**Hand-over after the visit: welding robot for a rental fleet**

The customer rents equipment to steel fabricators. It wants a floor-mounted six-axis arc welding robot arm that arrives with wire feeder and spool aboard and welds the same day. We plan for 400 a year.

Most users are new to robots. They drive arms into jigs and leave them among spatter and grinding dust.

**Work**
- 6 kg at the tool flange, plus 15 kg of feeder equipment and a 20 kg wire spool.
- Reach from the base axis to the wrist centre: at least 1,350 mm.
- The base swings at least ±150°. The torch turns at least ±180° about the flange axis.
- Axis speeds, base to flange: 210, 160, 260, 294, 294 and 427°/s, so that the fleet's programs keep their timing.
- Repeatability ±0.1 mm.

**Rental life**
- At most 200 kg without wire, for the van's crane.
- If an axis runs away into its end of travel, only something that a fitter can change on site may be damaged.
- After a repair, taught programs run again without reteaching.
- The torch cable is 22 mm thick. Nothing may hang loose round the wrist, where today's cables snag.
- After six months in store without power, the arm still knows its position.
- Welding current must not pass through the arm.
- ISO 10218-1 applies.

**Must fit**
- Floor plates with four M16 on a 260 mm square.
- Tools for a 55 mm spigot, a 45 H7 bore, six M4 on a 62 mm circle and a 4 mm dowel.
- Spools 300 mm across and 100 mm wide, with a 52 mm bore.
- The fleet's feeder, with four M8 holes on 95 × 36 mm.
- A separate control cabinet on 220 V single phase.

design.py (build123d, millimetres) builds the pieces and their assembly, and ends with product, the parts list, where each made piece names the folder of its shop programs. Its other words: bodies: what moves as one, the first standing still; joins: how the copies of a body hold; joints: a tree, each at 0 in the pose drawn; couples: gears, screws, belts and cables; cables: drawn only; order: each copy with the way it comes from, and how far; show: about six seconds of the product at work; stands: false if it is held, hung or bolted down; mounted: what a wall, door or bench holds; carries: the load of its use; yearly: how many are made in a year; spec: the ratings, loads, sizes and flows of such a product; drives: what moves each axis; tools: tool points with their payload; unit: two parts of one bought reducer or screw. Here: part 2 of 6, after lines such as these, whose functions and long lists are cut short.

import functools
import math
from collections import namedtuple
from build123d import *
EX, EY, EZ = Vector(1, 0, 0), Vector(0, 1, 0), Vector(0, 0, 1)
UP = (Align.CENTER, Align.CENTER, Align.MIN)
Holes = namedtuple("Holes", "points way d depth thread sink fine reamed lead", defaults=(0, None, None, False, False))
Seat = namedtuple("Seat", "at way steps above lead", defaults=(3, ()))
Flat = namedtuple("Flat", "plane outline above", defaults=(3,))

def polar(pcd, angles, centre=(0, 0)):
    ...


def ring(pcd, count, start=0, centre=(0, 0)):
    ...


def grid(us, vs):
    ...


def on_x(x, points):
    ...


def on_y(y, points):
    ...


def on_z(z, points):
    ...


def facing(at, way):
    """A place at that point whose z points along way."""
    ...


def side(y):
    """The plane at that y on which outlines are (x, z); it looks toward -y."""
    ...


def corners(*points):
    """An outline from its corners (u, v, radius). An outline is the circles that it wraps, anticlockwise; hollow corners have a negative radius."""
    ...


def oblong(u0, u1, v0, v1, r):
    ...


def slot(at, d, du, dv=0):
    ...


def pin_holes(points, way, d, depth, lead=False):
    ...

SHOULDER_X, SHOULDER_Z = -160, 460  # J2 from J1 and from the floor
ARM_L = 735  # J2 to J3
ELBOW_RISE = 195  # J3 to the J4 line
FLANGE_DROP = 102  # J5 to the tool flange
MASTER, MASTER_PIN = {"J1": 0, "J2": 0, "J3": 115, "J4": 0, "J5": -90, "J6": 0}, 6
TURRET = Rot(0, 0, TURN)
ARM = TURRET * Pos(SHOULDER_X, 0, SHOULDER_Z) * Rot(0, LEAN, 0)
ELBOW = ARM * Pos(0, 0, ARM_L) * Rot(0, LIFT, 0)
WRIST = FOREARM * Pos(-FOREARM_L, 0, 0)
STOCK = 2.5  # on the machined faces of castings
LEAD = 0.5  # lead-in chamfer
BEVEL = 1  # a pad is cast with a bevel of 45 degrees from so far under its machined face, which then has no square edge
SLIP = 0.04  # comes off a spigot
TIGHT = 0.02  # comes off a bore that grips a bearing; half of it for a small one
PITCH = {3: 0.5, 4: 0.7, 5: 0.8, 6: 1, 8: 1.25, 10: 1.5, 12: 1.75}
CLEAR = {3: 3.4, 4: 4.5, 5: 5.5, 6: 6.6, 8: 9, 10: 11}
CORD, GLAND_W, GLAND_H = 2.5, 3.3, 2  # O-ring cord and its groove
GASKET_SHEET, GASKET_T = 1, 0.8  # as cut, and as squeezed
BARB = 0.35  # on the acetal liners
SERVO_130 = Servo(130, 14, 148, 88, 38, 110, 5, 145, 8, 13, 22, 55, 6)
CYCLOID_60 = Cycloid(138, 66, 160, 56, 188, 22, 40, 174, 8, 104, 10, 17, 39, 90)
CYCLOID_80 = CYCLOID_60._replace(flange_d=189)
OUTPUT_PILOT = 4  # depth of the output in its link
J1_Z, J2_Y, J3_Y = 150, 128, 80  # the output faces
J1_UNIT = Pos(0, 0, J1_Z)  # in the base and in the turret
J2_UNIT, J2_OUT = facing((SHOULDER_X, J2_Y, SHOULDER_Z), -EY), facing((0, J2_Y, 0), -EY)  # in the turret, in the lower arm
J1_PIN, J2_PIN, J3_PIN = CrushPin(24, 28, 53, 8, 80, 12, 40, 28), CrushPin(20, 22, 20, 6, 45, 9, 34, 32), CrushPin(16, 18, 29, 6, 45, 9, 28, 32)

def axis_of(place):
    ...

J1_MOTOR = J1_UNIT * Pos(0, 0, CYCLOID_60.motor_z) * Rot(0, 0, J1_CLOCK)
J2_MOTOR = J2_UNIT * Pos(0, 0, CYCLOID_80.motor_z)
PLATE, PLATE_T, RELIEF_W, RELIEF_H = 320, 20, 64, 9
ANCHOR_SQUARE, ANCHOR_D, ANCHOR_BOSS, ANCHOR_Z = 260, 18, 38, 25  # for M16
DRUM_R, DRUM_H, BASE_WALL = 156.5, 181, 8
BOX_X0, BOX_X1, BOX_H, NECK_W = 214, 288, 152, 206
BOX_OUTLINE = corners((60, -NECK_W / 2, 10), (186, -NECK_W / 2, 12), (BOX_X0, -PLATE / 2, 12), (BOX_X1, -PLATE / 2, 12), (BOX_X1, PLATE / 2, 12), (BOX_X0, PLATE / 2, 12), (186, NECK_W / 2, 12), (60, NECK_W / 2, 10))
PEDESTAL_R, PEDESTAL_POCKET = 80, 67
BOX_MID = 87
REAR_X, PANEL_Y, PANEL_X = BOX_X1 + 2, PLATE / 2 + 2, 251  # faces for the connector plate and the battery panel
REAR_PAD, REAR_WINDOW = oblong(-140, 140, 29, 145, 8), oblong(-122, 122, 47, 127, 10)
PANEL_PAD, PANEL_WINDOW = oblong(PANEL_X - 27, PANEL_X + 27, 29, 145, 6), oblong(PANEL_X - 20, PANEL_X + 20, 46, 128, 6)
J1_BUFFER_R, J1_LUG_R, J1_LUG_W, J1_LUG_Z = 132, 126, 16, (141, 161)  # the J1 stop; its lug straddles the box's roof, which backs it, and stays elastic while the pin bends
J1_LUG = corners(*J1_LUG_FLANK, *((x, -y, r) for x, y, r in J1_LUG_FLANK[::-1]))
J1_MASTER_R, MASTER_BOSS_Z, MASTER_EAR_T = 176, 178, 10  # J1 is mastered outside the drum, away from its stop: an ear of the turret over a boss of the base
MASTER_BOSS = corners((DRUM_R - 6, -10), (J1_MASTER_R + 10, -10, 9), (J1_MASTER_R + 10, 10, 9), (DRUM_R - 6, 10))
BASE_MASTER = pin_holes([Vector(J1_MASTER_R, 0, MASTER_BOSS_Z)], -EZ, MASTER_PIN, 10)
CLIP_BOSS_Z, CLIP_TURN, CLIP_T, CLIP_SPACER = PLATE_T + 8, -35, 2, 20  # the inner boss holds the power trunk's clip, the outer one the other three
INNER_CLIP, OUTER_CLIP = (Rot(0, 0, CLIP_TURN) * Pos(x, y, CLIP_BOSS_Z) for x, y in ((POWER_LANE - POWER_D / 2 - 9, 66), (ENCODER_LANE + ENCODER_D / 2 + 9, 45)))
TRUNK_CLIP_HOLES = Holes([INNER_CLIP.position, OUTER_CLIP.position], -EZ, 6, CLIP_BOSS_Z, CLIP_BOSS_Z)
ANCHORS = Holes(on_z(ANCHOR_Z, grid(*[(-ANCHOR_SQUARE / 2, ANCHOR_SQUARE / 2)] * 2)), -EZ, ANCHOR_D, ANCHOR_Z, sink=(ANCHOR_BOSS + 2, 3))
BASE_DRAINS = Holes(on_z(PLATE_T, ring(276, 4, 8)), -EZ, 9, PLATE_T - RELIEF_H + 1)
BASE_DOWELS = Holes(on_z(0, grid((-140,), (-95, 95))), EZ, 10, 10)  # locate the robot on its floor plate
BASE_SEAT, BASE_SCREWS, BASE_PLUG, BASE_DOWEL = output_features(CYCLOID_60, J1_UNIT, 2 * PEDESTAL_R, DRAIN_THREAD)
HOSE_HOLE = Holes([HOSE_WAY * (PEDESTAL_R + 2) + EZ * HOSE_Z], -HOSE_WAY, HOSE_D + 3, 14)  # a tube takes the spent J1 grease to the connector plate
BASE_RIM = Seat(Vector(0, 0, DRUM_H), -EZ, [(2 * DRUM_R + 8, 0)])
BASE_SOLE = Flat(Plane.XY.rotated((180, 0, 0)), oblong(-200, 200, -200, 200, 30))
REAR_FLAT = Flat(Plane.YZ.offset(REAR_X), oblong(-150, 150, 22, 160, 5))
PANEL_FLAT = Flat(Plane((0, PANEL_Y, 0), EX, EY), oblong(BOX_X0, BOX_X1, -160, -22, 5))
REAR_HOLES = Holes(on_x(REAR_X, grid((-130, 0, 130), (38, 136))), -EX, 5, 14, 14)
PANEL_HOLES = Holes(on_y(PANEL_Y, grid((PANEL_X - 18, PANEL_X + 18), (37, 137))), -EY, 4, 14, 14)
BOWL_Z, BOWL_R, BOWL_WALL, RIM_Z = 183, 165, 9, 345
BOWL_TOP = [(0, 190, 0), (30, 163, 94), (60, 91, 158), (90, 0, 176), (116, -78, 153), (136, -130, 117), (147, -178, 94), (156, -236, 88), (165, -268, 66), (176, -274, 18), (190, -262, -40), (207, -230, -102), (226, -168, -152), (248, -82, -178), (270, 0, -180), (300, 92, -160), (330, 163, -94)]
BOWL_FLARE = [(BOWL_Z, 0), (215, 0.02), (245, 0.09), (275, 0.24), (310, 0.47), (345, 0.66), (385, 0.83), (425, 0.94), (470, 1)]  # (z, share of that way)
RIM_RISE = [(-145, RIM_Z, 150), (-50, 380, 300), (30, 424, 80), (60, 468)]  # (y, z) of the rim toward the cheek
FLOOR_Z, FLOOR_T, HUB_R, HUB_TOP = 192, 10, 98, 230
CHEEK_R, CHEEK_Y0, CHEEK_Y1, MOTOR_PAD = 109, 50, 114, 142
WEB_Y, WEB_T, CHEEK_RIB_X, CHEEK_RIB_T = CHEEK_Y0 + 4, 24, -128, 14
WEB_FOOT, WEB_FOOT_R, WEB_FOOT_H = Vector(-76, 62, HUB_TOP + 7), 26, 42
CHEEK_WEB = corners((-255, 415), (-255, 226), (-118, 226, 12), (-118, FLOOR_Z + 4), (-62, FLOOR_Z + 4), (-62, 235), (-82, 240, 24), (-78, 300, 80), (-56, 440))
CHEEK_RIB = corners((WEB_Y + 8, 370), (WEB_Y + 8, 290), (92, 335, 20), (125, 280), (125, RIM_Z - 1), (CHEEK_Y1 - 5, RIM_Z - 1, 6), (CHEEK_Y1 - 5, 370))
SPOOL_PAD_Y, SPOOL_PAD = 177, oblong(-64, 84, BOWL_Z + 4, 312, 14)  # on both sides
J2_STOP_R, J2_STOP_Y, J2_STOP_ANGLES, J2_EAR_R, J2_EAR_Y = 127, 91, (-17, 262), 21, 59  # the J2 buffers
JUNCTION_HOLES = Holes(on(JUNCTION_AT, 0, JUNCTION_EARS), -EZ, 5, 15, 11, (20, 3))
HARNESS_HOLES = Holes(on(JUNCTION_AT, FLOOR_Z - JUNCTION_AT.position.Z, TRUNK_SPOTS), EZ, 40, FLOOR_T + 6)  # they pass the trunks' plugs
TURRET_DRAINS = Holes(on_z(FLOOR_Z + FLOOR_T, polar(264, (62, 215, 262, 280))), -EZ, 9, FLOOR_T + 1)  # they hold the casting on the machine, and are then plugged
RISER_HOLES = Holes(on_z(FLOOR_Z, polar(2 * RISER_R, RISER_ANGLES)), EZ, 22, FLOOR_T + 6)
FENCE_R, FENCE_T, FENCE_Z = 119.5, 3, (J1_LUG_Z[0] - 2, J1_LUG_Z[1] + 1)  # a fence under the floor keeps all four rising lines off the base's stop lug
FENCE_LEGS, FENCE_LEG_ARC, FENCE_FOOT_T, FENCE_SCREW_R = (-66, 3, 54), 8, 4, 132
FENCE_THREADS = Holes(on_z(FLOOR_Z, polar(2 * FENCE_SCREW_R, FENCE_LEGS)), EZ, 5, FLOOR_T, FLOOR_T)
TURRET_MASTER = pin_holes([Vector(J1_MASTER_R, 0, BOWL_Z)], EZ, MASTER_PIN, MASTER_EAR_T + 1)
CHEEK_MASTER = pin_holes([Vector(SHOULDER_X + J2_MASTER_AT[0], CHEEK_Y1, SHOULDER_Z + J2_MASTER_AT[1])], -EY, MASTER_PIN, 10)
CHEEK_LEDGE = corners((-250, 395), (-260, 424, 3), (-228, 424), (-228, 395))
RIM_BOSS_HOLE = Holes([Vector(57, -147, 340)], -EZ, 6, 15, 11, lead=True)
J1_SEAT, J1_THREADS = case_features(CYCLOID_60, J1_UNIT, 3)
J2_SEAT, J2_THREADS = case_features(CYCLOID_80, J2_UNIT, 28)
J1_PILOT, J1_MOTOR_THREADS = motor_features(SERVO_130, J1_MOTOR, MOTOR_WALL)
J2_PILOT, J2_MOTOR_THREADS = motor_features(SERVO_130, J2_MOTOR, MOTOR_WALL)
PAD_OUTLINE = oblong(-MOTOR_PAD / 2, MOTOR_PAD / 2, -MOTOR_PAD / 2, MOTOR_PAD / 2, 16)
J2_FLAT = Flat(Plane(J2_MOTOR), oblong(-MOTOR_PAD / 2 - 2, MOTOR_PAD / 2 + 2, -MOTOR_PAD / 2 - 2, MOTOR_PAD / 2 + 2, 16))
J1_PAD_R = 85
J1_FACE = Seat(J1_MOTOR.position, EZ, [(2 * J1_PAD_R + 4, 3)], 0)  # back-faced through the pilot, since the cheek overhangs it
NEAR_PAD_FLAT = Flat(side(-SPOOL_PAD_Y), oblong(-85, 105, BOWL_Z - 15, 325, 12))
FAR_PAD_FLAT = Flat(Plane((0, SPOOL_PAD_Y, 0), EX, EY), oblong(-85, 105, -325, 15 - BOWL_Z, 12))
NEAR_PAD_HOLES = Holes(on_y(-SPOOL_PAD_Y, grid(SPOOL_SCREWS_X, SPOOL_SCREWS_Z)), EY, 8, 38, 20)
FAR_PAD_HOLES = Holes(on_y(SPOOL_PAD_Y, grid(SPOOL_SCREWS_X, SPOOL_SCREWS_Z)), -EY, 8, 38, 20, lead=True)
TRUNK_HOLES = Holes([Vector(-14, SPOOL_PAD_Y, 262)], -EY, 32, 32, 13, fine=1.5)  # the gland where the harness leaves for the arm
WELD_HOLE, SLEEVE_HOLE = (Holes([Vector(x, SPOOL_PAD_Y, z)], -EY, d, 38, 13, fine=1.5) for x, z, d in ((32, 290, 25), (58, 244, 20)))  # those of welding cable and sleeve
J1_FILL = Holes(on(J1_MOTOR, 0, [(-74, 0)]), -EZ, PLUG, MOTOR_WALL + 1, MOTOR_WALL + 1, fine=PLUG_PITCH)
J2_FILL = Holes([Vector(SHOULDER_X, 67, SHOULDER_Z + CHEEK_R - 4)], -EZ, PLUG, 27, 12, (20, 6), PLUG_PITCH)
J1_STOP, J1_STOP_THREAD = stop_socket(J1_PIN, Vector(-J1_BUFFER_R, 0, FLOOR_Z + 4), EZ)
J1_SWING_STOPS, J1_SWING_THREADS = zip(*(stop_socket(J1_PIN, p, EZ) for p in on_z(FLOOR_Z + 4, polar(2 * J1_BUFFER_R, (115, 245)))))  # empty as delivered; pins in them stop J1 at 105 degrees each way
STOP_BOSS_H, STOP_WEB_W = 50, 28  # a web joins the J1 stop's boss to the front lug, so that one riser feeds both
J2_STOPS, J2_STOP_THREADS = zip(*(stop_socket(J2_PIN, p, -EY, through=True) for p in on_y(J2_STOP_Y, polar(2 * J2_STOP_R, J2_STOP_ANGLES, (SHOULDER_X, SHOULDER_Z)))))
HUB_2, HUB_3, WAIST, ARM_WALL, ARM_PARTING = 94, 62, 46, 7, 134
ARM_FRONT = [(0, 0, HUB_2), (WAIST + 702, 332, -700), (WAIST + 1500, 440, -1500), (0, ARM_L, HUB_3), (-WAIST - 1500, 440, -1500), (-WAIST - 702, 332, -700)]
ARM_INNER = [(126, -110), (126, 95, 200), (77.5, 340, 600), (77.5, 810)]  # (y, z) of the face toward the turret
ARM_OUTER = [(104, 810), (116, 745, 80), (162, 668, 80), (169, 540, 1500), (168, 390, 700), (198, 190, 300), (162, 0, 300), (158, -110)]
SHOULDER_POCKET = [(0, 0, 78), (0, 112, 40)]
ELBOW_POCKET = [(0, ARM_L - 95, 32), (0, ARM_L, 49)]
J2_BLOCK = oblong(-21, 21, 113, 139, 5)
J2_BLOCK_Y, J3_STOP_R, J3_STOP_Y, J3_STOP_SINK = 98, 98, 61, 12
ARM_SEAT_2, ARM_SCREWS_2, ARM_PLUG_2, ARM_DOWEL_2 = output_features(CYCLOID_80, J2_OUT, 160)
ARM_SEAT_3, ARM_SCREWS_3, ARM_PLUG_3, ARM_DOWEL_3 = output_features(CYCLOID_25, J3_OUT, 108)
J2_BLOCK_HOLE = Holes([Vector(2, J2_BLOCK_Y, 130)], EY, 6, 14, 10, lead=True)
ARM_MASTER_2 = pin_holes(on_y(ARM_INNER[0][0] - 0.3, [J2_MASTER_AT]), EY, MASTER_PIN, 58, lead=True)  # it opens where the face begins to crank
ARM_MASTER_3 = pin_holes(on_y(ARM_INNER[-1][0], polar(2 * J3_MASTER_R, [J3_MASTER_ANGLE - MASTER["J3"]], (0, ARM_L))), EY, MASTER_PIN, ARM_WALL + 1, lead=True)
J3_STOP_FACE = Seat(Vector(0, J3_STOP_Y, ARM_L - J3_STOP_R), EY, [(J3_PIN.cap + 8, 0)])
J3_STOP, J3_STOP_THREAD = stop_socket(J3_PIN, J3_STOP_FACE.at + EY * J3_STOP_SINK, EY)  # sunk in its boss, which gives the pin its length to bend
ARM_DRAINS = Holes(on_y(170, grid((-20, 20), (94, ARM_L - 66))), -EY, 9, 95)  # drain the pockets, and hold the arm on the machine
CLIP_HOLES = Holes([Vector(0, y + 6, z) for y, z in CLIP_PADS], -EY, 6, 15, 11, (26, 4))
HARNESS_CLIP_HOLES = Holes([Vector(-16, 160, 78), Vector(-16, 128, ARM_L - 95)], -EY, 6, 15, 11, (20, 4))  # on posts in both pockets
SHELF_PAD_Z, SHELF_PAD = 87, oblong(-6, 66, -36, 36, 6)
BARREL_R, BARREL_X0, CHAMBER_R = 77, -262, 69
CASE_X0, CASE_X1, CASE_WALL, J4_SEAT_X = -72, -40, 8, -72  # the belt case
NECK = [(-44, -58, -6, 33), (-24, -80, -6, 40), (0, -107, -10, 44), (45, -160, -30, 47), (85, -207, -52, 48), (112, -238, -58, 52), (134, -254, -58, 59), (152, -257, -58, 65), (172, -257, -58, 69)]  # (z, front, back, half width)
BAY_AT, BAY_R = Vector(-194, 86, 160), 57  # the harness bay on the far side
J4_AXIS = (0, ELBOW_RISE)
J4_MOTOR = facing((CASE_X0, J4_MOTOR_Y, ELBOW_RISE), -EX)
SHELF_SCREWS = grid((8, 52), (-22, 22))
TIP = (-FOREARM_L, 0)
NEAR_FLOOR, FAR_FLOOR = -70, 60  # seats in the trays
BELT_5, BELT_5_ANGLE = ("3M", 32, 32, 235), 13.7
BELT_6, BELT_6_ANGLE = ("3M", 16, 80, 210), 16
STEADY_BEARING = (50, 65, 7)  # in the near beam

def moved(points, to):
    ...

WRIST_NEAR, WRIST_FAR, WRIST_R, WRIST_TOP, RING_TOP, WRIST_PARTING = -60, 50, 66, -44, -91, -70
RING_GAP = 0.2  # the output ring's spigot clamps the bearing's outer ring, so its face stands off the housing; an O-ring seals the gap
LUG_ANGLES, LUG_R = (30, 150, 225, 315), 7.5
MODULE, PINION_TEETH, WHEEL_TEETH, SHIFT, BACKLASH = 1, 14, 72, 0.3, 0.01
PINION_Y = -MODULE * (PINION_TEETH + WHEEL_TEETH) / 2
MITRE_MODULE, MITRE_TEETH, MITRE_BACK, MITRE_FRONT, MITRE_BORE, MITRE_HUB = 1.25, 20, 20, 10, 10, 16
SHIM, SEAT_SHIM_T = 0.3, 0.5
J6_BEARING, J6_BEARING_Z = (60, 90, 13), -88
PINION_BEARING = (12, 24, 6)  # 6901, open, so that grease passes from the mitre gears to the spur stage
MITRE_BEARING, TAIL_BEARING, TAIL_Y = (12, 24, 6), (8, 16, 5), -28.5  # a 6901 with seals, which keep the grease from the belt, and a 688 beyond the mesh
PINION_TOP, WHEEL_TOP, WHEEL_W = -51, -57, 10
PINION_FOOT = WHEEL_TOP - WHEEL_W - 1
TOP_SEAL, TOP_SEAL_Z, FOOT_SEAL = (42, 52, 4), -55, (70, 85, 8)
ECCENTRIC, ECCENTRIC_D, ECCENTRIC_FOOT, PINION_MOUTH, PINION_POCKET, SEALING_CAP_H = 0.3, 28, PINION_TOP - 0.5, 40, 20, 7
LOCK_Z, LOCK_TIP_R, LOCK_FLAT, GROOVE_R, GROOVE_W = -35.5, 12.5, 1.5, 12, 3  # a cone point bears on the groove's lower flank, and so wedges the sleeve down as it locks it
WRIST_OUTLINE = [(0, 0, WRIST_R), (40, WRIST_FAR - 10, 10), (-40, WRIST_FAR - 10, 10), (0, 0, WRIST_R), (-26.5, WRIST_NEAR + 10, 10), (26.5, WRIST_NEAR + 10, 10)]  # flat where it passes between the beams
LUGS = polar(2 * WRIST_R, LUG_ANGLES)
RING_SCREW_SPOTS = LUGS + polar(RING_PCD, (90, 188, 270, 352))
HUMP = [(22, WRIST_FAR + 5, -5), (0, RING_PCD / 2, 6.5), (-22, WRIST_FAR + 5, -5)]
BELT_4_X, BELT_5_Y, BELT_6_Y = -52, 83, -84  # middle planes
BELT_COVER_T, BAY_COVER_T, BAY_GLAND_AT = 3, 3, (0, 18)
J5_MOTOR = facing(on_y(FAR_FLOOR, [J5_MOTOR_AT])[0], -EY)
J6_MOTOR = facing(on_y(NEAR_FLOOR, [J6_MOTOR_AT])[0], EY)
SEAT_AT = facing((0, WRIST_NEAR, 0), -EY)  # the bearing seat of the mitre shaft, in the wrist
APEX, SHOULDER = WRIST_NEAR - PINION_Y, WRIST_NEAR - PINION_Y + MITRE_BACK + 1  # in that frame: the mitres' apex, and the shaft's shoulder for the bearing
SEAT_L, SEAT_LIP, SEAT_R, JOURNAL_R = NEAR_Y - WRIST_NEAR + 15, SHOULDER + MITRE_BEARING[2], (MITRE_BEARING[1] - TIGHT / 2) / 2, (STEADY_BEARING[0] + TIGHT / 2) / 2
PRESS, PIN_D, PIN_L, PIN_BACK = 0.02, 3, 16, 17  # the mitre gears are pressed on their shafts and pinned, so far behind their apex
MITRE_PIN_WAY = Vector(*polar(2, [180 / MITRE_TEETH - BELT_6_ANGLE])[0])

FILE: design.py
MITRE_PIN_HOLE = Holes([EZ * (APEX + PIN_BACK) - MITRE_PIN_WAY * (MITRE_BORE / 2)], MITRE_PIN_WAY, PIN_D, MITRE_BORE + 0.1)
PINION_PIN_HOLE = Holes([Vector(-MITRE_BORE / 2, 0, -PIN_BACK)], EX, PIN_D, MITRE_BORE + 0.1)
GEAR_SEAT_R, TAIL_Z, SHAFT_END, HUB_Z = (MITRE_BORE + PRESS) / 2, WRIST_NEAR - TAIL_Y, 25.5, SHOULDER + MITRE_BEARING[2] + 1
TAIL_R, TAIL_END, MITRE_SHAFT_R = (TAIL_BEARING[0] - TIGHT / 2) / 2, TAIL_Z - TAIL_BEARING[2], (MITRE_BEARING[0] - TIGHT / 2) / 2
MITRE_SHAFT_PROFILE = [(0, TAIL_END), (3.6, TAIL_END), (TAIL_R, TAIL_END + 0.6), (TAIL_R, TAIL_Z + SHIM), (4.8, TAIL_Z + SHIM), (4.8, APEX + MITRE_FRONT - 1), (GEAR_SEAT_R, APEX + MITRE_FRONT), (GEAR_SEAT_R, SHOULDER - 1), (7.7, SHOULDER - 1), (7.7, SHOULDER),
                       (MITRE_SHAFT_R, SHOULDER), (MITRE_SHAFT_R, SHAFT_END - 0.5), (5.5, SHAFT_END), (0, SHAFT_END)]
MITRE_SHAFT_THREAD = Holes([Vector(0, 0, SHAFT_END)], -EZ, 4, 12, 10)
KEY_W, KEY_L, KEY_Z = 4, 12, 18  # DIN 6885 A 4 x 4 x 12
KEY_SEAT = Flat(Plane.YZ.offset(3.5), slot((0, KEY_Z), KEY_W, 0, (KEY_L - KEY_W) / 2), 3)
PINION_PROFILE = [(0, PINION_FOOT), (MODULE * (PINION_TEETH / 2 + 1 + SHIFT), PINION_FOOT), (MODULE * (PINION_TEETH / 2 + 1 + SHIFT), PINION_TOP - 1), (7.7, PINION_TOP), (6, PINION_TOP), (6, -MITRE_BACK - 0.7), (5.6, -MITRE_BACK - 0.2), (GEAR_SEAT_R, -MITRE_BACK - 0.2), (GEAR_SEAT_R, -MITRE_FRONT - 0.8), (4.7, -MITRE_FRONT), (0, -MITRE_FRONT)]
SPACER_L = -MITRE_BACK - PINION_TOP - 2 * PINION_BEARING[2]
SPACER_PROFILE = [(6.1, 0), (7.5, 0), (7.5, SPACER_L), (6.1, SPACER_L)]
ECCENTRIC_R = (ECCENTRIC_D - SLIP / 2) / 2
GROOVE_Z = LOCK_Z - LOCK_FLAT / 2 + LOCK_TIP_R - GROOVE_R  # where the flank of 45 degrees meets the groove's floor
ECCENTRIC_PROFILE = [(0, ECCENTRIC_FOOT), (ECCENTRIC_R - 0.3, ECCENTRIC_FOOT), (ECCENTRIC_R, ECCENTRIC_FOOT + 0.3), (ECCENTRIC_R, GROOVE_Z - ECCENTRIC_R + GROOVE_R), (GROOVE_R, GROOVE_Z),
                     (GROOVE_R, GROOVE_Z + GROOVE_W), (ECCENTRIC_R, GROOVE_Z + GROOVE_W), (ECCENTRIC_R, -MITRE_BACK), (0, -MITRE_BACK)]
ECCENTRIC_TOP = Seat(Vector(-ECCENTRIC, 0, -MITRE_BACK), -EZ, [(PINION_BEARING[1] - TIGHT / 2, PINION_BEARING[2]), (21, SPACER_L + PINION_BEARING[2] + 1)], 0.1, (0,))
ECCENTRIC_BOTTOM = Seat(Vector(-ECCENTRIC, 0, ECCENTRIC_FOOT), EZ, [(PINION_BEARING[1] - TIGHT / 2, PINION_TOP + PINION_BEARING[2] - ECCENTRIC_FOOT)], 0.1, (0,))
ECCENTRIC_NOTCH = Flat(Plane.XY.offset(-MITRE_BACK - 2), slot((0, -ECCENTRIC_D / 2 + 1), 4, 0, 2.5), 3)  # a hook turns the sleeve here, through the mitre shaft's bore
WHEEL_Z = J6_BEARING_Z + J6_BEARING[2]
WHEEL_H, WHEEL_BORE, WHEEL_TIP, WHEEL_ROOT_R = WHEEL_TOP - WHEEL_Z, TOP_SEAL[0], MODULE * (WHEEL_TEETH / 2 + 1 - SHIFT), 0.8
WHEEL_PROFILE = [(WHEEL_BORE / 2 + LEAD, 0), (33, 0), (33, WHEEL_H - WHEEL_W), (WHEEL_TIP, WHEEL_H - WHEEL_W), (WHEEL_TIP, WHEEL_H), (WHEEL_BORE / 2, WHEEL_H), (WHEEL_BORE / 2, LEAD)]
WHEEL_HOLES = Holes(on_z(WHEEL_H - 5, ring(52, 8)), -EZ, CLEAR[4], WHEEL_H - 5, sink=(7.5, 5))
# The tool flange has the faces of its class: 55 spigot, 45 H7 bore, six M4 holes 10 deep and a 4 H7 dowel hole.
FLANGE_SPIGOT, FLANGE_MOUTH, FLANGE_BORE, FLANGE_PCD = 55, 45, 38, 62
FLANGE_HEAD, FLANGE_STEP = J6_BEARING_Z + FLANGE_DROP, WHEEL_Z + FLANGE_DROP - 0.1
FLANGE_PROFILE = [(FLANGE_MOUTH / 2 + LEAD, -3), (FLANGE_SPIGOT / 2 - LEAD, -3), ((FLANGE_SPIGOT - SLIP) / 2, -2.5), ((FLANGE_SPIGOT - SLIP) / 2, 0), (FOOT_SEAL[0] / 2 - 1, 0), (FOOT_SEAL[0] / 2, 1.5), (FOOT_SEAL[0] / 2, FLANGE_HEAD), (J6_BEARING[0] / 2 - 0.005, FLANGE_HEAD), (J6_BEARING[0] / 2 - 0.005, FLANGE_STEP - LEAD), (J6_BEARING[0] / 2 - LEAD, FLANGE_STEP), ((WHEEL_BORE - SLIP) / 2, FLANGE_STEP), ((WHEEL_BORE - SLIP) / 2, 53), (WHEEL_BORE / 2 - 0.7, 54.5), (FLANGE_BORE / 2, 54.5), (FLANGE_BORE / 2, 5), (FLANGE_MOUTH / 2, 5), (FLANGE_MOUTH / 2, -2.5)]
FLANGE_THREADS = Holes(on_z(0, ring(FLANGE_PCD, 6, 30)), EZ, 4, 11.2, 10)
FLANGE_DOWEL = pin_holes([Vector(FLANGE_PCD / 2, 0, 0)], EZ, 4, 6)
FLANGE_WHEEL_THREADS = Holes(on_z(FLANGE_STEP, ring(52, 8)), -EZ, 4, 11, 8)
LINER_R, LINER_TOP = FLANGE_BORE / 2, FLANGE_PROFILE[13][1]  # keeps the torch cable from chafing
LINER_PROFILE = [(LINER_R - 2, 2.5), (LINER_R - 0.5, 2.5), (LINER_R + BARB, 4.3), (LINER_R + BARB, 4.8), (LINER_R, 4.8), (LINER_R, LINER_TOP), (LINER_R + 1.5, LINER_TOP), (LINER_R + 1.5, LINER_TOP + 3), (LINER_R - 0.5, LINER_TOP + 3), (LINER_R - 2, LINER_TOP)]
RING_T = 9
LUG_PLANS = [[(*polar(2 * WRIST_R + 10.5, [a - 10])[0], -5), (*p, LUG_R), (*polar(2 * WRIST_R + 10.5, [a + 10])[0], -5)] for a, p in zip(LUG_ANGLES, LUGS)]
RING_PLAN = [WRIST_OUTLINE[0], *LUG_PLANS[0], WRIST_OUTLINE[1], *HUMP, WRIST_OUTLINE[2], *LUG_PLANS[1], WRIST_OUTLINE[3], *LUG_PLANS[2], *WRIST_OUTLINE[4:], *LUG_PLANS[3]]
RING_SEAT = Seat(Vector(0, 0, -RING_T), EZ, [(FOOT_SEAL[1], FOOT_SEAL[2]), (78, RING_T + 3)], 0.1, (0,))
RING_HOLES = Holes(on_z(5 - RING_T, RING_SCREW_SPOTS), EZ, CLEAR[5], RING_T - 5, sink=(9.5, 5))
RING_SEAL = J6_BEARING[1] + 2  # bore of the O-ring on its face
RING_GROOVE = [(RING_SEAL / 2 + r, z) for r, z in ((0, 1), (GLAND_W, 1), (GLAND_W, RING_GAP - GLAND_H), (0, RING_GAP - GLAND_H))]
RING_MASTER = pin_holes(on_z(-RING_T, polar(110, [45])), EZ, MASTER_PIN, 5)

# ---- Torch mount, in the flange's frame. Each joint has a spigot and a dowel, or a dowel and a diamond pin, so that the tool point comes back after a knock or a refit
DISC_D, DISC_T, TORCH_BORE = 74, 16, 40
DISC_PROFILE = [(TORCH_BORE / 2, -DISC_T), (DISC_D / 2, -DISC_T), (DISC_D / 2, 0), (FLANGE_SPIGOT / 2 + LEAD, 0), (FLANGE_SPIGOT / 2, -LEAD), (FLANGE_SPIGOT / 2, -3.5), (TORCH_BORE / 2, -3.5)]
DISC_HOLES = Holes(on_z(-8, ring(FLANGE_PCD, 6, 30)), EZ, CLEAR[4], 8, sink=(7.5, DISC_T - 8))
MOUNT_PCD, MOUNT_BORE, MOUNT_PILOT, TORCH_DOWEL = 54, 36, 3, (4, 10)
MOUNT_SPOTS = polar(MOUNT_PCD, (60, 120, 180, 240, 300))
DISC_DOWELS = pin_holes(FLANGE_DOWEL.points, -EZ, TORCH_DOWEL[0], 5), pin_holes([Vector(MOUNT_PCD / 2, 0, -DISC_T)], EZ, TORCH_DOWEL[0], 5)  # laminate stays between them
MOUNT_DOWEL = pin_holes(DISC_DOWELS[1].points, -EZ, TORCH_DOWEL[0], 6)
DISC_THREADS = Holes(on_z(-DISC_T, MOUNT_SPOTS), EZ, 4, 10.5, 9.3)
MOUNT_R, MOUNT_T, BAR_X0, BAR_X1, BAR_W, BAR_END = 35, 11, 30, 42, 28, -104
MOUNT_PLAN = [(0, 0, MOUNT_R), (BAR_X1 - 3, 3 - BAR_W / 2, 3), (BAR_X1 - 3, BAR_W / 2 - 3, 3)]
BAR_PLAN = oblong(BAR_X0, BAR_X1, -BAR_W / 2, BAR_W / 2, 3)
MOUNT_HOLES = Holes(on_z(-DISC_T - 4, MOUNT_SPOTS), EZ, CLEAR[4], 4, sink=(7.5, MOUNT_T - 4))
CLAMP_TOP, CLAMP_H, CLAMP_BORE, CLAMP_GAP = -82, 32, 26, 1
CLAMP_PLAN = corners((CLAMP_GAP / 2, -23), (9, -23, 1), (19, -13, 7), (BAR_X0, -13, 1), (BAR_X0, 13, 1), (19, 13, 7), (9, 23, 1), (CLAMP_GAP / 2, 23))
CAP_PLAN = corners((-CLAMP_GAP / 2, 23), (-10, 23, 1), (-20, 11, 1), (-20, -11, 1), (-10, -23, 1), (-CLAMP_GAP / 2, -23))
BAR_SPOTS, CLAMP_SPOTS = [(-6.5, CLAMP_TOP - 11), (6.5, CLAMP_TOP - 11)], [(-17.5, CLAMP_TOP - CLAMP_H / 2), (17.5, CLAMP_TOP - CLAMP_H / 2)]
BAR_HOLES = Holes(on_x(BAR_X1 - 5, BAR_SPOTS), -EX, CLEAR[5], BAR_X1 - 5 - BAR_X0, sink=(9.5, 5))
CLAMP_BAR_THREADS = Holes(on_x(BAR_X0, BAR_SPOTS), -EX, 5, 15.5, 12.5)
BAR_DOWELS = pin_holes(on_x(BAR_X0, [(0, CLAMP_TOP - 4.5), (0, CLAMP_TOP - 17.5)]), EX, TORCH_DOWEL[0], 6)
CLAMP_DOWELS = pin_holes(BAR_DOWELS.points, -EX, TORCH_DOWEL[0], 5)
TORCH_KEY = pin_holes([Vector(BAR_X0, 0, CLAMP_TOP - 26)], -EX, TORCH_DOWEL[0], BAR_X0 - CLAMP_BORE / 2 + 0.5)  # its dowel stands into the torch, which sets the neck's direction
TORCH_KEY_X = CLAMP_BORE / 2 - 3
CLAMP_THREADS = Holes(on_x(CLAMP_GAP / 2, CLAMP_SPOTS), EX, 4, 17, 17)
CLAMP_CAP_HOLES = Holes(on_x(-7, CLAMP_SPOTS), EX, CLEAR[4], 7, sink=(7.5, 13))
NECK_D, NECK_KNEE, NECK_BEND, NECK_R, NOZZLE_AT, TIP_AT = 18.5, -292, 34, 130, 93, 156  # the torch; the last two from the knee
NOZZLE = Pos(0, 0, NECK_KNEE) * Rot(0, -NECK_BEND, 0)
CONNECTOR_SCREW = Vector(*polar(2, [-70])[0])

# ---- Wire feeder and its shelf, in a frame on the J4 line
FEEDER = ELBOW * Pos(0, 0, ELBOW_RISE)
SHELF, SHELF_T, RISER_T = oblong(-6, 326, -45, 45, 6), 12, 20
SHELF_TOP = SHELF_PAD_Z + RISER_T + SHELF_T - ELBOW_RISE
FEEDER_SCREWS = grid((190, 285), (-14, 22))
SHELF_SINKS = Holes(on_z(SHELF_T - 8, SHELF_SCREWS), -EZ, CLEAR[8], SHELF_T - 8, sink=(14, 8))
# The feeder is at welding potential: a pad and four laminate bushes under steel washers part it from the robot
FEEDER_PAD, PAD_T, BUSH_HOLE, BUSH_T = oblong(146, 322, -27, 34, 3), 2, 10.5, 2
FEEDER_Z = SHELF_TOP + PAD_T
FEEDER_SINKS = Holes(on_z(8, FEEDER_SCREWS), EZ, BUSH_HOLE, SHELF_T - 8, sink=(20, 8))
FEED_MOTOR_AT, FEED_MOTOR_EARS, FEED_MOTOR_Y = (236, -18), [(186, 22), (298, -30)], 14
ROLLS_X, ROLL_Z, ROLL_Y, KNOBS_X, PIVOTS_X, PIVOT_Z = (210, 284), -18, -4, (168, 320), (239, 255), 38
INLET_X = 338

# ---- Spool holder, in the turret's frame
BRACKET_T, BRACKET_BEND_R, BRACKET_TOP, GUIDE_L = 6, 10, 575, 106
BRACKET_X = (284, 392)
BRACKET_OUTLINE = [(BRACKET_X[0], 520, 20), (82, 312, 30), (-48, 312, 6), (-64, 296, 6), (-64, 197, 6), (-48, 181, 6), (100, 181, 50), (BRACKET_X[1], 472, 20)]
BRACKET_SLOT, SPINDLE_HOLE = 9, 12.5
BRACKET_WASHER = (8.4, 16, 1.6)  # ISO 7089, which bridges the slots
SPOOL_AT, GUIDE_AT, GUIDE_HOLE = (232, 373), (BRACKET_X[0] + 56, 66), 20.4
CONDUIT_D, CONDUIT_STOP = 10, -10  # the conduit is clamped in its coupling, and ends on a shoulder there
SPOOL = facing(on_y(-SPOOL_PAD_Y - BRACKET_T, [SPOOL_AT])[0], -EY)
HOOD_R0, HOOD_R1, HOOD_H, HOOD_T, HOOD_LIP, HOOD_OPEN = 156, 168, 118, 2, 14, (-22, 88)  # takes a spool of 300 x 100; it is open between these angles

# ---- Connector plate, battery panel and harness fittings
PANEL_T, SOCKET_SPOTS, EARTH_AT, GREASE_AT = 4, [(62, 104), (-62, 104)], (-10, 63), (82, 63)  # the power socket, then the encoder socket
WELD_SOCKET_AT, GAS_AT, FEEDER_SOCKET_AT = (-40, 64), (-76, 64), (-104, 64)
SOCKET_SCREWS = [p for centre in SOCKET_SPOTS for p in moved(grid((-51.5, 51.5), (-16, 16)), centre)]  # size 16 B housings
REAR_AT = Location(Plane.YZ.offset(REAR_X + GASKET_T))
SOCKET_THREADS = Holes(on_z(PANEL_T, SOCKET_SCREWS), -EZ, 4, PANEL_T, PANEL_T)
EARTH_THREAD = Holes(on_z(PANEL_T, [EARTH_AT]), -EZ, 6, PANEL_T, PANEL_T)
PANEL_AT = Location(side(PANEL_Y + GASKET_T + PANEL_T))  # z points into the base
# An angle's foot lies on z = 0 from x = foot, its leg stands at x = leg, and it reaches over span in y.
Angle = namedtuple("Angle", "foot leg t length span")
BATTERY_ANGLE = Angle(PANEL_X - 17, PANEL_X + 2, 2, 69, (50, 124))
BRACKET_SPOTS = [(PANEL_X - 9, 60), (PANEL_X - 9, 114)]
BRACKET_THREADS = Holes(on_z(PANEL_T, BRACKET_SPOTS), -EZ, 4, PANEL_T, PANEL_T)
CELL_D, CELL_L, CELLS_OUT = 14.5, 50.5, (29, 51)  # ER14505
TIE_SLOTS = [u + way * (CELL_D + 1) / 2 for u in CELLS_OUT for way in (-1, 1)]
BOARD_W, BOARD_H, BOARD_T, BOARD_OUT, STANDOFF = 48, 70, 1.6, 41, 8
BOARD_SPOTS = grid((-20, 20), (-31, 31))
GLAND_D, GLAND_L, GLAND_TAIL, BREAKOUT_L = 32, 34, 12, 16

# ---- Places of the turning parts. Teeth of belts and gears mesh as drawn.
J4_MOTOR_CASE, J4_ROTOR = J4_MOTOR * Rot(0, 0, 90), J4_MOTOR
J5_MOTOR_CASE, J5_ROTOR = J5_MOTOR * Rot(0, 0, -90), J5_MOTOR * Rot(0, 0, BELT_5_ANGLE + 180 / BELT_5[1])
J6_MOTOR_CASE, J6_ROTOR = J6_MOTOR * Rot(0, 0, 90), J6_MOTOR * Rot(0, 0, -BELT_6_ANGLE)
J5_INPUT = facing((TIP[0], FAR_FLOOR, 0), -EY) * Rot(0, 0, BELT_5_ANGLE)
J4_PULLEY, J5_PULLEY, J6_PULLEY = Pos(0, 0, CASE_X0 - BELT_4_X), Pos(0, 0, FAR_FLOOR - BELT_5_Y), Pos(0, 0, BELT_6_Y - NEAR_FLOOR)  # on their shafts
MITRE_SHAFT = WRIST * SEAT_AT * Rot(0, 0, BELT_6_ANGLE)
PINION = WRIST * Pos(0, PINION_Y, 0)
DRIVING_MITRE = PINION * facing((0, 0, 0), EY) * Rot(0, 0, -180 / MITRE_TEETH)
CROSS_PIN = facing((-PIN_L / 2, 0, -PIN_BACK), EX)  # in a mitre gear
PINION_BEARINGS = [PINION * Pos(0, 0, z) for z in (PINION_TOP, -MITRE_BACK - PINION_BEARING[2])]
ECCENTRIC_AT = PINION * Pos(ECCENTRIC, 0, 0)
MITRE_BEARING_AT, TAIL_BEARING_AT = MITRE_SHAFT * Pos(0, 0, SHOULDER), MITRE_SHAFT * Pos(0, 0, TAIL_END)
J4_BEARING_AT = ELBOW * facing((BARREL_X0, *J4_AXIS), EX)
STEADY_AT = WRIST * SEAT_AT * Pos(0, 0, SEAT_L - 2 - STEADY_BEARING[2])
GEAR = WRIST * Pos(0, 0, WHEEL_Z) * Rot(0, 0, 270)
OUTPUT_CAP = WRIST * Pos(0, 0, RING_TOP)
BAY = ELBOW * facing(BAY_AT + EY * GASKET_T, EY)
GLAND = BAY * Pos(*BAY_GLAND_AT, BAY_COVER_T)
REAR = REAR_AT * Pos(0, 0, PANEL_T)
BATTERY = PANEL_AT * Pos(0, 0, PANEL_T)
LEG = BATTERY * Location(Plane((BATTERY_ANGLE.leg, 0, 0), x_dir=EZ, z_dir=-EX))  # x from the panel, y up, z toward the cells
BOARD = LEG * Pos(BOARD_OUT, BOX_MID, -BATTERY_ANGLE.t - STANDOFF) * Rot(0, 180, 0)
GUIDE = TURRET * Pos(GUIDE_AT[0], -SPOOL_PAD_Y - GUIDE_AT[1], BRACKET_TOP - BRACKET_T)
ENCODER_CLIP, SLEEVE_CLIP = OUTER_CLIP * Pos(0, 0, CLIP_T) * Rot(0, 0, 180), OUTER_CLIP * Pos(0, 0, 2 * CLIP_T + CLIP_SPACER)
J1_STOP_AT, J2_STOPS_AT, J3_STOP_AT = TURRET * facing(J1_STOP.at, -EZ), [TURRET * facing(stop.at, EY) for stop in J2_STOPS], ARM * facing(J3_STOP.at, -EY)


def bends(outline, grow=0.0):
    """For each circle of an outline: where the outline meets it, the middle of its arc, and where it leaves."""
    pairs = zip(outline, outline[1:] + outline[:1])
    normals = [math.atan2(b[1] - a[1], b[0] - a[0]) - math.acos((a[2] - b[2]) / math.dist(a[:2], b[:2])) for a, b in pairs]
    for (u, v, r), meet, leave in zip(outline, normals[-1:] + normals, normals):
        turn = (leave - meet) % math.tau - (math.tau if r < 0 else 0)
        yield [(u + (r + grow) * math.cos(a), v + (r + grow) * math.sin(a)) for a in (meet, meet + turn / 2, leave)]


def wrap(outline, grow=0.0, plane=Plane.XY):
    """The face inside an outline, grown all round by so much."""
    arcs, edges = list(bends(outline, grow)), []
    for arc, following in zip(arcs, arcs[1:] + arcs[:1]):
        if math.dist(arc[0], arc[1]) > 1e-6:
            edges.append(Edge.make_three_point_arc(*arc))
        edges.append(Edge.make_line(arc[2], following[0]))
    return plane * Face(Wire(edges))


def layers(outline, plane, *levels):
    """Sections for a drafted body: the outline at each (height above the plane, growth)."""
    return [wrap(outline, grow, plane.offset(height)) for height, grow in levels]


def pad_top(face, grow=0.0):
    """The last two levels of a cast pad that is machined to the height face."""
    return (face - BEVEL, grow), (face + STOCK, grow - BEVEL - STOCK)


def boss_top(r):
    """The first corners of a round one, downward from its machined face."""
    return (0, -STOCK), (r - BEVEL - STOCK, -STOCK), (r, BEVEL)


def turned(profile):
    """The solid of a profile of corners (radius, z, fillet), about z."""
    return Solid.revolve(wrap(corners(*profile), plane=Plane.XZ), 360, Axis.Z)


def spin(profile, at=(0, 0, 0), way=EZ, mode=Mode.ADD):
    """Revolves a profile of corners (radius, height along way, fillet) into the part that is being built."""
    revolve(facing(at, way) * wrap(corners(*profile), plane=Plane.XZ), Axis(at, way), mode=mode)


def sink_profile(seat):
    """Half the section of a stepped bore."""
    profile, top = [(0, -seat.above)], -seat.above
    for k, (d, depth) in enumerate(seat.steps):
        if k in seat.lead:
            profile += [(d / 2 + LEAD, top)] * (top < 0) + [(d / 2 + LEAD, max(top, 0)), (d / 2, max(top, 0) + LEAD)]
        else:
            profile.append((d / 2, top))
        profile.append((d / 2, top := depth))
    return profile + [(0, top)]


def pitch_of(holes):
    return holes.fine or PITCH[holes.d]


def machine(*features):
    """Cuts flats, stepped bores and holes from the part that is being built."""
    cuts = []
    for f in features:
        if isinstance(f, Flat):
            cuts.append(Solid.extrude(wrap(f.outline, plane=f.plane), f.plane.z_dir * f.above))
        elif isinstance(f, Seat):
            cuts.append(facing(f.at, f.way) * turned(sink_profile(f)))
        else:
            steps = [(f.d, f.thread), (f.d - pitch_of(f), f.depth)] if 0 < f.thread < f.depth else [(f.d, f.depth)]
            hole = Seat(None, None, [(f.sink[0], 0), *steps], f.sink[1]) if f.sink else Seat(None, None, steps, 0.1, (0,) * f.lead)
            cuts += [facing(p, f.way) * turned(sink_profile(hole)) for p in f.points]
    add(cuts, mode=Mode.SUBTRACT)


def rod(d, start, end, mode=Mode.ADD):
    """A cylinder from point to point, in the part that is being built."""
    run = Vector(end) - Vector(start)
    with Locations(Plane(start, z_dir=run)):
        Cylinder(d / 2, run.length, align=UP, mode=mode)


def block(x0, x1, y0, y1, z0, z1, mode=Mode.ADD):
    with Locations(((x0 + x1) / 2, (y0 + y1) / 2, (z0 + z1) / 2)):
        Box(abs(x1 - x0), abs(y1 - y0), abs(z1 - z0), mode=mode)


def loop(points):
    """The face inside a smooth closed curve through the points."""
    return Face(Wire([Edge.make_spline([Vector(p) for p in points], periodic=True, parameters=list(range(len(points) + 1)))]))

@functools.cache
def base_shell():
    """The outside of the base casting; it parts at the top of the plate."""
    top = Plane.XY.offset(PLATE_T)
    with BuildPart() as body:
        loft(layers(BOX_OUTLINE, top, (0, 0), (BOX_H - PLATE_T, -2.4)), ruled=True)
        fillet(body.edges().group_by(Axis.Z)[-1], 5)
        spin([(0, PLATE_T - 1), (DRUM_R + 3.3, PLATE_T - 1), (DRUM_R + 3.3, PLATE_T), (DRUM_R + 1, PLATE_T, 2.2), (DRUM_R - 1.9, DRUM_H + STOCK), (0, DRUM_H + STOCK)])
    with BuildPart() as shell:
        loft(layers(oblong(-PLATE / 2, PLATE / 2, -PLATE / 2, PLATE / 2, 6), top, (-PLATE_T - STOCK, -0.5), (0, 0)), ruled=True)
        for channel in (oblong(-200, 200, -RELIEF_W / 2, RELIEF_W / 2, 5), oblong(-RELIEF_W / 2, RELIEF_W / 2, -200, 200, 5)):
            loft(layers(channel, Plane.XY, (-5, 1), (RELIEF_H, -1)), ruled=True, mode=Mode.SUBTRACT)
        add(body.part)
        loft(layers(oblong(105, BOX_X0 + 20, 1 - PLATE / 2, PLATE / 2 - 1, 14), top, (-4, -1.5), (0, 0), (4, -1.5)), ruled=True)  # deck between plate and box
        for p in ANCHORS.points:
            spin([(0, 10), (ANCHOR_BOSS / 2 + 2, 10), (ANCHOR_BOSS / 2 + 2, PLATE_T), (ANCHOR_BOSS / 2 - 4.5, ANCHOR_Z + STOCK), (0, ANCHOR_Z + STOCK)], (p.X, p.Y, 0))
        loft(layers(MASTER_BOSS, Plane.XY, (BOX_H - 2, 1), (MASTER_BOSS_Z, 0)), ruled=True)
        extrude(wrap(REAR_PAD, plane=Plane.YZ.offset(BOX_X1 - 5)), 7 + STOCK, dir=EX)
        extrude(wrap(PANEL_PAD, plane=side(PLATE / 2 - 5)), 7 + STOCK, dir=EY)
        roof = J1_Z - CYCLOID_60.out_grip - 2
        spin([(0, -5), (PEDESTAL_POCKET + 4.5, -5), (PEDESTAL_POCKET, roof, 4), (0, roof)], mode=Mode.SUBTRACT)  # way to the J1 output screws
    return shell.part


@functools.cache
def base_room():
    """The ring in which the harness rolls round the J1 pedestal, and the connector box."""
    bore, top = DRUM_R - BASE_WALL, J1_Z + OUTPUT_PILOT + STOCK
    with BuildPart() as box:
        loft(layers(BOX_OUTLINE, Plane.XY, (PLATE_T + 7, -BASE_WALL), (BOX_H - 7, -BASE_WALL - 1.5)), ruled=True)
        fillet(box.edges().group_by(Axis.Z)[-1] + box.edges().group_by(Axis.Z)[0], 2)
        block(0, 100, -150, 150, 0, 200, Mode.SUBTRACT)
    with BuildPart() as room:
        spin([(0, top), (PEDESTAL_R, top), (PEDESTAL_R + 2, PLATE_T, 5), (bore + 1, PLATE_T, 5), (bore - 1, DRUM_H + 6), (0, DRUM_H + 6)])
        add(box.part)
        extrude(wrap(REAR_WINDOW, plane=Plane.YZ.offset(BOX_X1 - 15)), 25, dir=EX)
        extrude(wrap(PANEL_WINDOW, plane=side(PLATE / 2 - 15)), 25, dir=EY)
        extrude(wrap(J1_LUG, plane=Plane.XY.offset(J1_LUG_Z[0])), J1_LUG_Z[1] - J1_LUG_Z[0], mode=Mode.SUBTRACT)
        for p in TRUNK_CLIP_HOLES.points:
            spin([(0, 0), (8, 0), (9, 10), (0, 10)], p, -EZ, Mode.SUBTRACT)
    return room.part


def make_base():
    shell, room = base_shell(), base_room()
    with BuildPart() as base:
        add(shell)
        add(room, mode=Mode.SUBTRACT)
        machine(BASE_SOLE, BASE_RIM, BASE_SEAT, REAR_FLAT, PANEL_FLAT, ANCHORS, BASE_DRAINS, BASE_DOWELS, BASE_SCREWS, BASE_PLUG, HOSE_HOLE, REAR_HOLES, PANEL_HOLES)
        machine(BASE_DOWEL, BASE_MASTER, TRUNK_CLIP_HOLES)
    return base.part


def bowl_sections(wall=0.0, lowest=BOWL_Z):
    """Level sections of the bowl; with wall, of the room inside."""
    sections = []
    for k, (z, share) in enumerate(BOWL_FLARE):
        feet = [Vector(*polar(2 * (BOWL_R + 0.025 * (z - BOWL_Z)), [a])[0], z) for a, _, _ in BOWL_TOP]
        points = [foot + (Vector(x, y, z) - foot) * share for foot, (_, x, y) in zip(feet, BOWL_TOP)]
        inward = [EZ.cross(b - a).normalized() for a, b in zip(points[-1:] + points, points[1:] + points[:1])]
        sections.append(loop([p + n * wall + EZ * (lowest - z) * (k == 0) for p, n in zip(points, inward)]))
    return sections


@functools.cache
def turret_shell():
    """The bowl as a full body, with its rim, the front lug, the mastering ear and the pads for the spool bracket."""
    with BuildPart() as keep:
        extrude(wrap(corners((-250, 100), (-250, RIM_Z), *RIM_RISE, (250, 468), (250, 100)), plane=Plane.YZ), 300, both=True)
        extrude(wrap(corners((-300, 100), (-300, 466), (-75, 466), (-40, RIM_Z + 0.5, 60), (250, RIM_Z + 0.5), (250, 100)), plane=Plane.XZ), 260, both=True, mode=Mode.INTERSECT)
        block(-300, 0, CHEEK_Y1 - 4, 260, RIM_Z + 0.5, 500, Mode.SUBTRACT)  # the lower arm swings here
    with BuildPart() as shell:
        loft(bowl_sections())
        add(keep.part, mode=Mode.INTERSECT)
        loft(layers(oblong(-184, -140, -19, 19, 9), Plane.XY, (BOWL_Z, 0), (300, 3)), ruled=True)  # lug over the J1 stop
        loft(layers(MASTER_BOSS, Plane.XY, (BOWL_Z, 0), (BOWL_Z + MASTER_EAR_T, 0.5)), ruled=True)
        for way in (-1, 1):
            loft(layers(SPOOL_PAD, side(0), *((way * y, grow) for y, grow in ((130, 0), *pad_top(SPOOL_PAD_Y)))), ruled=True)
        spin([(0, BOWL_Z - 1), (BOWL_R - BOWL_WALL - 1, BOWL_Z - 1), (BOWL_R - BOWL_WALL - 2, FLOOR_Z, 4), (0, FLOOR_Z)], mode=Mode.SUBTRACT)
    return shell.part


@functools.cache
def turret_room():
    """The inside of the bowl, down to its floor."""
    with BuildPart() as room:
        loft(bowl_sections(BOWL_WALL, FLOOR_Z + FLOOR_T))
    return room.part


@functools.cache
def turret_fittings():
    """What stands in the bowl: the hub for J1, the cheek for J2 on its web, and bosses."""
    seat, pad = J1_SEAT.at.Z - STOCK, J1_MOTOR.position.Z + STOCK
    shoulder = (SHOULDER_X, 0, SHOULDER_Z)
    with BuildPart() as web:
        extrude(wrap(CHEEK_WEB, plane=side(WEB_Y)), WEB_T, dir=EY)
        extrude(wrap(CHEEK_RIB, plane=Plane.YZ.offset(CHEEK_RIB_X)), CHEEK_RIB_T, dir=EX)
        loft(bowl_sections(BOWL_WALL / 2), mode=Mode.INTERSECT)
    with BuildPart() as fittings:
        spin([(0, seat), (HUB_R - 3, seat), (HUB_R, FLOOR_Z + 2), (HUB_R + 3, FLOOR_Z + FLOOR_T - 1), (HUB_R, FLOOR_Z + FLOOR_T + 4), (HUB_R - 1, HUB_TOP, 6), (J1_PAD_R + 1, HUB_TOP, 3),
              *((J1_PAD_R + grow, z) for z, grow in pad_top(J1_MOTOR.position.Z)), (0, pad)])
        spin([(0, CHEEK_Y0), (CHEEK_R, CHEEK_Y0, 4), (CHEEK_R, CHEEK_Y1, 3), (0, CHEEK_Y1)], shoulder, EY)
        loft(layers(PAD_OUTLINE, Plane(J2_MOTOR), (-13, 6), (-7, 1), *pad_top(0, 0.4)), ruled=True)
        add(web.part)
        spin([(0, 0), (WEB_FOOT_R, 0, 3), (WEB_FOOT_R + 1, WEB_FOOT_H), (0, WEB_FOOT_H)], WEB_FOOT, -EZ)
        for p in (stop.at for stop in J2_STOPS):
            ear = [(p.X, p.Z, J2_EAR_R), ((p.X * 2 + SHOULDER_X) / 3, (p.Z * 2 + SHOULDER_Z) / 3, J2_EAR_R + 9)]
            extrude(wrap(ear, plane=side(J2_EAR_Y)), J2_STOP_Y + STOCK - J2_EAR_Y, dir=EY)
        way_in = SERVO_130.frame / 2 + 2.5
        extrude(wrap(oblong(-way_in, way_in, -way_in, way_in, 16), plane=Plane(J1_MOTOR).offset(100)), 200, mode=Mode.SUBTRACT)  # the J1 motor is lowered past the ear
        extrude(wrap(CHEEK_LEDGE, plane=side(CHEEK_Y0 + 5)), 15)
        spin([(0, -2), (22, -2), (21, STOP_BOSS_H, 5), (0, STOP_BOSS_H)], J1_STOP.at)
        block(-BOWL_R - 8, -J1_BUFFER_R, -STOP_WEB_W / 2, STOP_WEB_W / 2, FLOOR_Z + 4, J1_STOP.at.Z + STOP_BOSS_H)
        for p in (stop.at for stop in J1_SWING_STOPS):  # each boss is tied to the bowl's wall
            spin([(0, -2), (22, -2), (21, STOP_BOSS_H, 5), (0, STOP_BOSS_H)], p)
            loft(layers([(p.X, p.Y, STOP_WEB_W / 2), (1.13 * p.X, 1.13 * p.Y, STOP_WEB_W / 2 - 1)], Plane.XY, (FLOOR_Z + 4, 0), (p.Z + STOP_BOSS_H - 6, -1)), ruled=True)
        boss = RIM_BOSS_HOLE.points[0]
        loft(layers([(boss.X, boss.Y, 11), (1.06 * boss.X, 1.06 * boss.Y, 10)], Plane.XY, (boss.Z - 22, -2), (boss.Z, 0)), ruled=True)
        for p in JUNCTION_HOLES.points:
            rod(17, (p.X, p.Y, FLOOR_Z + 4), p + EZ * STOCK)
    with BuildPart() as cored:
        add(fittings.part)
        add(turret_cavities(), mode=Mode.SUBTRACT)
    return cored.part


@functools.cache
def turret_cavities():
    """The cored holes of both reducer seats."""
    with BuildPart() as cavities:
        for u, place, start in ((CYCLOID_60, J1_UNIT, CYCLOID_60.seat_z - 6), (CYCLOID_80, J2_UNIT, 8)):
            skirt = [(u.flange_d / 2 + 2 - STOCK, start), (u.flange_d / 2 + 2 - STOCK, u.seat_z - STOCK)] if place is J2_UNIT else []
            bore, floor, pilot = u.body_d / 2 - STOCK, u.length + 3 - STOCK, SERVO_130.pilot / 2 - STOCK
            spin([(0, start), *skirt, (bore, u.seat_z - STOCK if skirt else start), (bore, floor, 3), (pilot, floor), (pilot, u.motor_z + 6), (0, u.motor_z + 6)], place.position, axis_of(place))
    return cavities.part


def make_turret():
    shell, room, fittings, cavities = turret_shell(), turret_room(), turret_fittings(), turret_cavities()
    with BuildPart() as turret:
        add(shell)
        add(room, mode=Mode.SUBTRACT)
        add(cavities, mode=Mode.SUBTRACT)
        add(fittings)
        machine(J1_SEAT, J2_SEAT, J1_FACE, J2_FLAT, J1_PILOT, J2_PILOT, NEAR_PAD_FLAT, FAR_PAD_FLAT, J1_THREADS, J2_THREADS, J1_MOTOR_THREADS, J2_MOTOR_THREADS)
        machine(NEAR_PAD_HOLES, FAR_PAD_HOLES, HARNESS_HOLES, TRUNK_HOLES, TURRET_DRAINS, J1_FILL, J2_FILL, J1_STOP, *J2_STOPS, JUNCTION_HOLES)
        machine(*J1_SWING_STOPS, *J1_SWING_THREADS, J1_STOP_THREAD, *J2_STOP_THREADS, TURRET_MASTER, CHEEK_MASTER, RIM_BOSS_HOLE, RISER_HOLES, FENCE_THREADS, WELD_HOLE, SLEEVE_HOLE)
    return turret.part


def make_cable_fence():
    """A rail on three legs, in the turret's frame."""
    inner, outer, (low, high), sole = FENCE_R, FENCE_R + FENCE_T, FENCE_Z, FLOOR_Z - FENCE_FOOT_T
    rail = wrap(oblong(inner, outer, low, high, 1), plane=Plane.XZ)
    leg = wrap(corners((inner, high - 3), (outer, high - 3), (outer, high + 2), (outer + 3, sole, 2), (FENCE_SCREW_R + 7, sole), (FENCE_SCREW_R + 7, FLOOR_Z), (inner, FLOOR_Z)), plane=Plane.XZ)
    starts = [a - FENCE_LEG_ARC / 2 for a in FENCE_LEGS]
    with BuildPart() as fence:
        revolve(Rot(0, 0, starts[0] - 2) * rail, Axis.Z, starts[-1] - starts[0] + FENCE_LEG_ARC + 4)
        for a in starts:
            revolve(Rot(0, 0, a) * leg, Axis.Z, FENCE_LEG_ARC)
        machine(Holes(FENCE_THREADS.points, -EZ, CLEAR[5], FENCE_FOOT_T))
    return fence.part


def arm_body(inset, edge):
    """The lower arm's beam, or with inset the room in it: its front outline, drafted from the parting, cut to its side outline."""
    with BuildPart() as body:
        loft(layers(ARM_FRONT, side(ARM_PARTING), (-95, -inset - 2.6), (0, -inset), (95, -inset - 2.6)), ruled=True)
        extrude(wrap(corners(*((y + inset, *rest) for y, *rest in ARM_INNER), *((y - inset, *rest) for y, *rest in ARM_OUTER)), plane=Plane.YZ), 120, both=True, mode=Mode.INTERSECT)
        broad = [f for f in body.faces() if abs(f.normal_at().Y) > 0.8]
        fillet([e for f in broad for e in f.edges() if sum(e.is_same(other) for g in broad for other in g.edges()) == 1], edge)
    return body.part


@functools.cache
def arm_shell():
    beam = arm_body(0, 6)
    with BuildPart() as shell:
        add(beam)
        for seat, d in ((ARM_SEAT_2, 160), (ARM_SEAT_3, 108)):
            spin([(0, -STOCK), (d / 2 - 1, -STOCK), (d / 2, 4), (0, 4)], seat.at, EY)
        loft(layers(J2_BLOCK, side(J2_BLOCK_Y), (-29, 3), (-16, 0.6), (-2, 0), (0, -2)), ruled=True)
        spin([*boss_top(J3_PIN.cap / 2 + 2), (J3_PIN.cap / 2 + 3, 12, 6), (J3_PIN.cap / 2 + 8, 18), (0, 18)], J3_STOP_FACE.at, EY)
        for p in CLIP_HOLES.points:
            spin([*boss_top(11.5), (13, 16), (0, 16)], p, -EY)
    return shell.part


@functools.cache
def arm_room():
    """The hollow of the arm, which opens into a pocket over each group of output screws."""
    hollow = arm_body(ARM_WALL, 3)
    with BuildPart() as room:
        add(hollow)
        block(-120, 120, 0, 300, -150, 96, Mode.SUBTRACT)
        block(-120, 120, 0, 300, ARM_L - 68, ARM_L + 100, Mode.SUBTRACT)
        for outline, screws, top in ((SHOULDER_POCKET, ARM_SCREWS_2, 235), (ELBOW_POCKET, ARM_SCREWS_3, 175)):
            floor = screws.points[0].Y + 2
            loft(layers(outline, side(floor), (0, -5), (-3, -2), (floor - top, 0)), ruled=True)
        rod(J3_PIN.cap, J3_STOP.at, J3_STOP_THREAD.points[0] + EY * (J3_STOP_THREAD.depth + 5), Mode.SUBTRACT)  # bosses behind the threads
        for p in CLIP_HOLES.points:
            rod(20, p - EY * 21, p, Mode.SUBTRACT)
        for p, height in zip(HARNESS_CLIP_HOLES.points, (18, 46)):
            spin([*boss_top(7.5), (8.5, height), (0, height)], p, -EY, Mode.SUBTRACT)
    return room.part


def make_lower_arm():
    shell, room = arm_shell(), arm_room()
    with BuildPart() as arm:
        add(shell)
        add(room, mode=Mode.SUBTRACT)
        machine(ARM_SEAT_2, ARM_SEAT_3, ARM_SCREWS_2, ARM_SCREWS_3, ARM_PLUG_2, ARM_PLUG_3, J2_BLOCK_HOLE, J3_STOP_FACE, CLIP_HOLES, HARNESS_CLIP_HOLES, ARM_DRAINS)
        machine(J3_STOP, J3_STOP_THREAD, ARM_DOWEL_2, ARM_DOWEL_3, ARM_MASTER_2, ARM_MASTER_3)
    return arm.part


def neck_sections(wall=0.0):
    """Level sections of the neck between the J3 drum and the barrel: well-filled ovals."""
    sections = []
    for z, front, back, half in NECK[2 * bool(wall):]:
        front, back, half = front + 1.6 * wall, back - wall, half - wall
        shape = [(math.copysign(abs(u) ** 0.42, u), math.copysign(abs(v) ** 0.62, v)) for u, v in ring(2, 20, 9)]
        sections.append(loop([((front + back) / 2 + (back - front) / 2 * u, half * v, z) for u, v in shape]))
    return sections
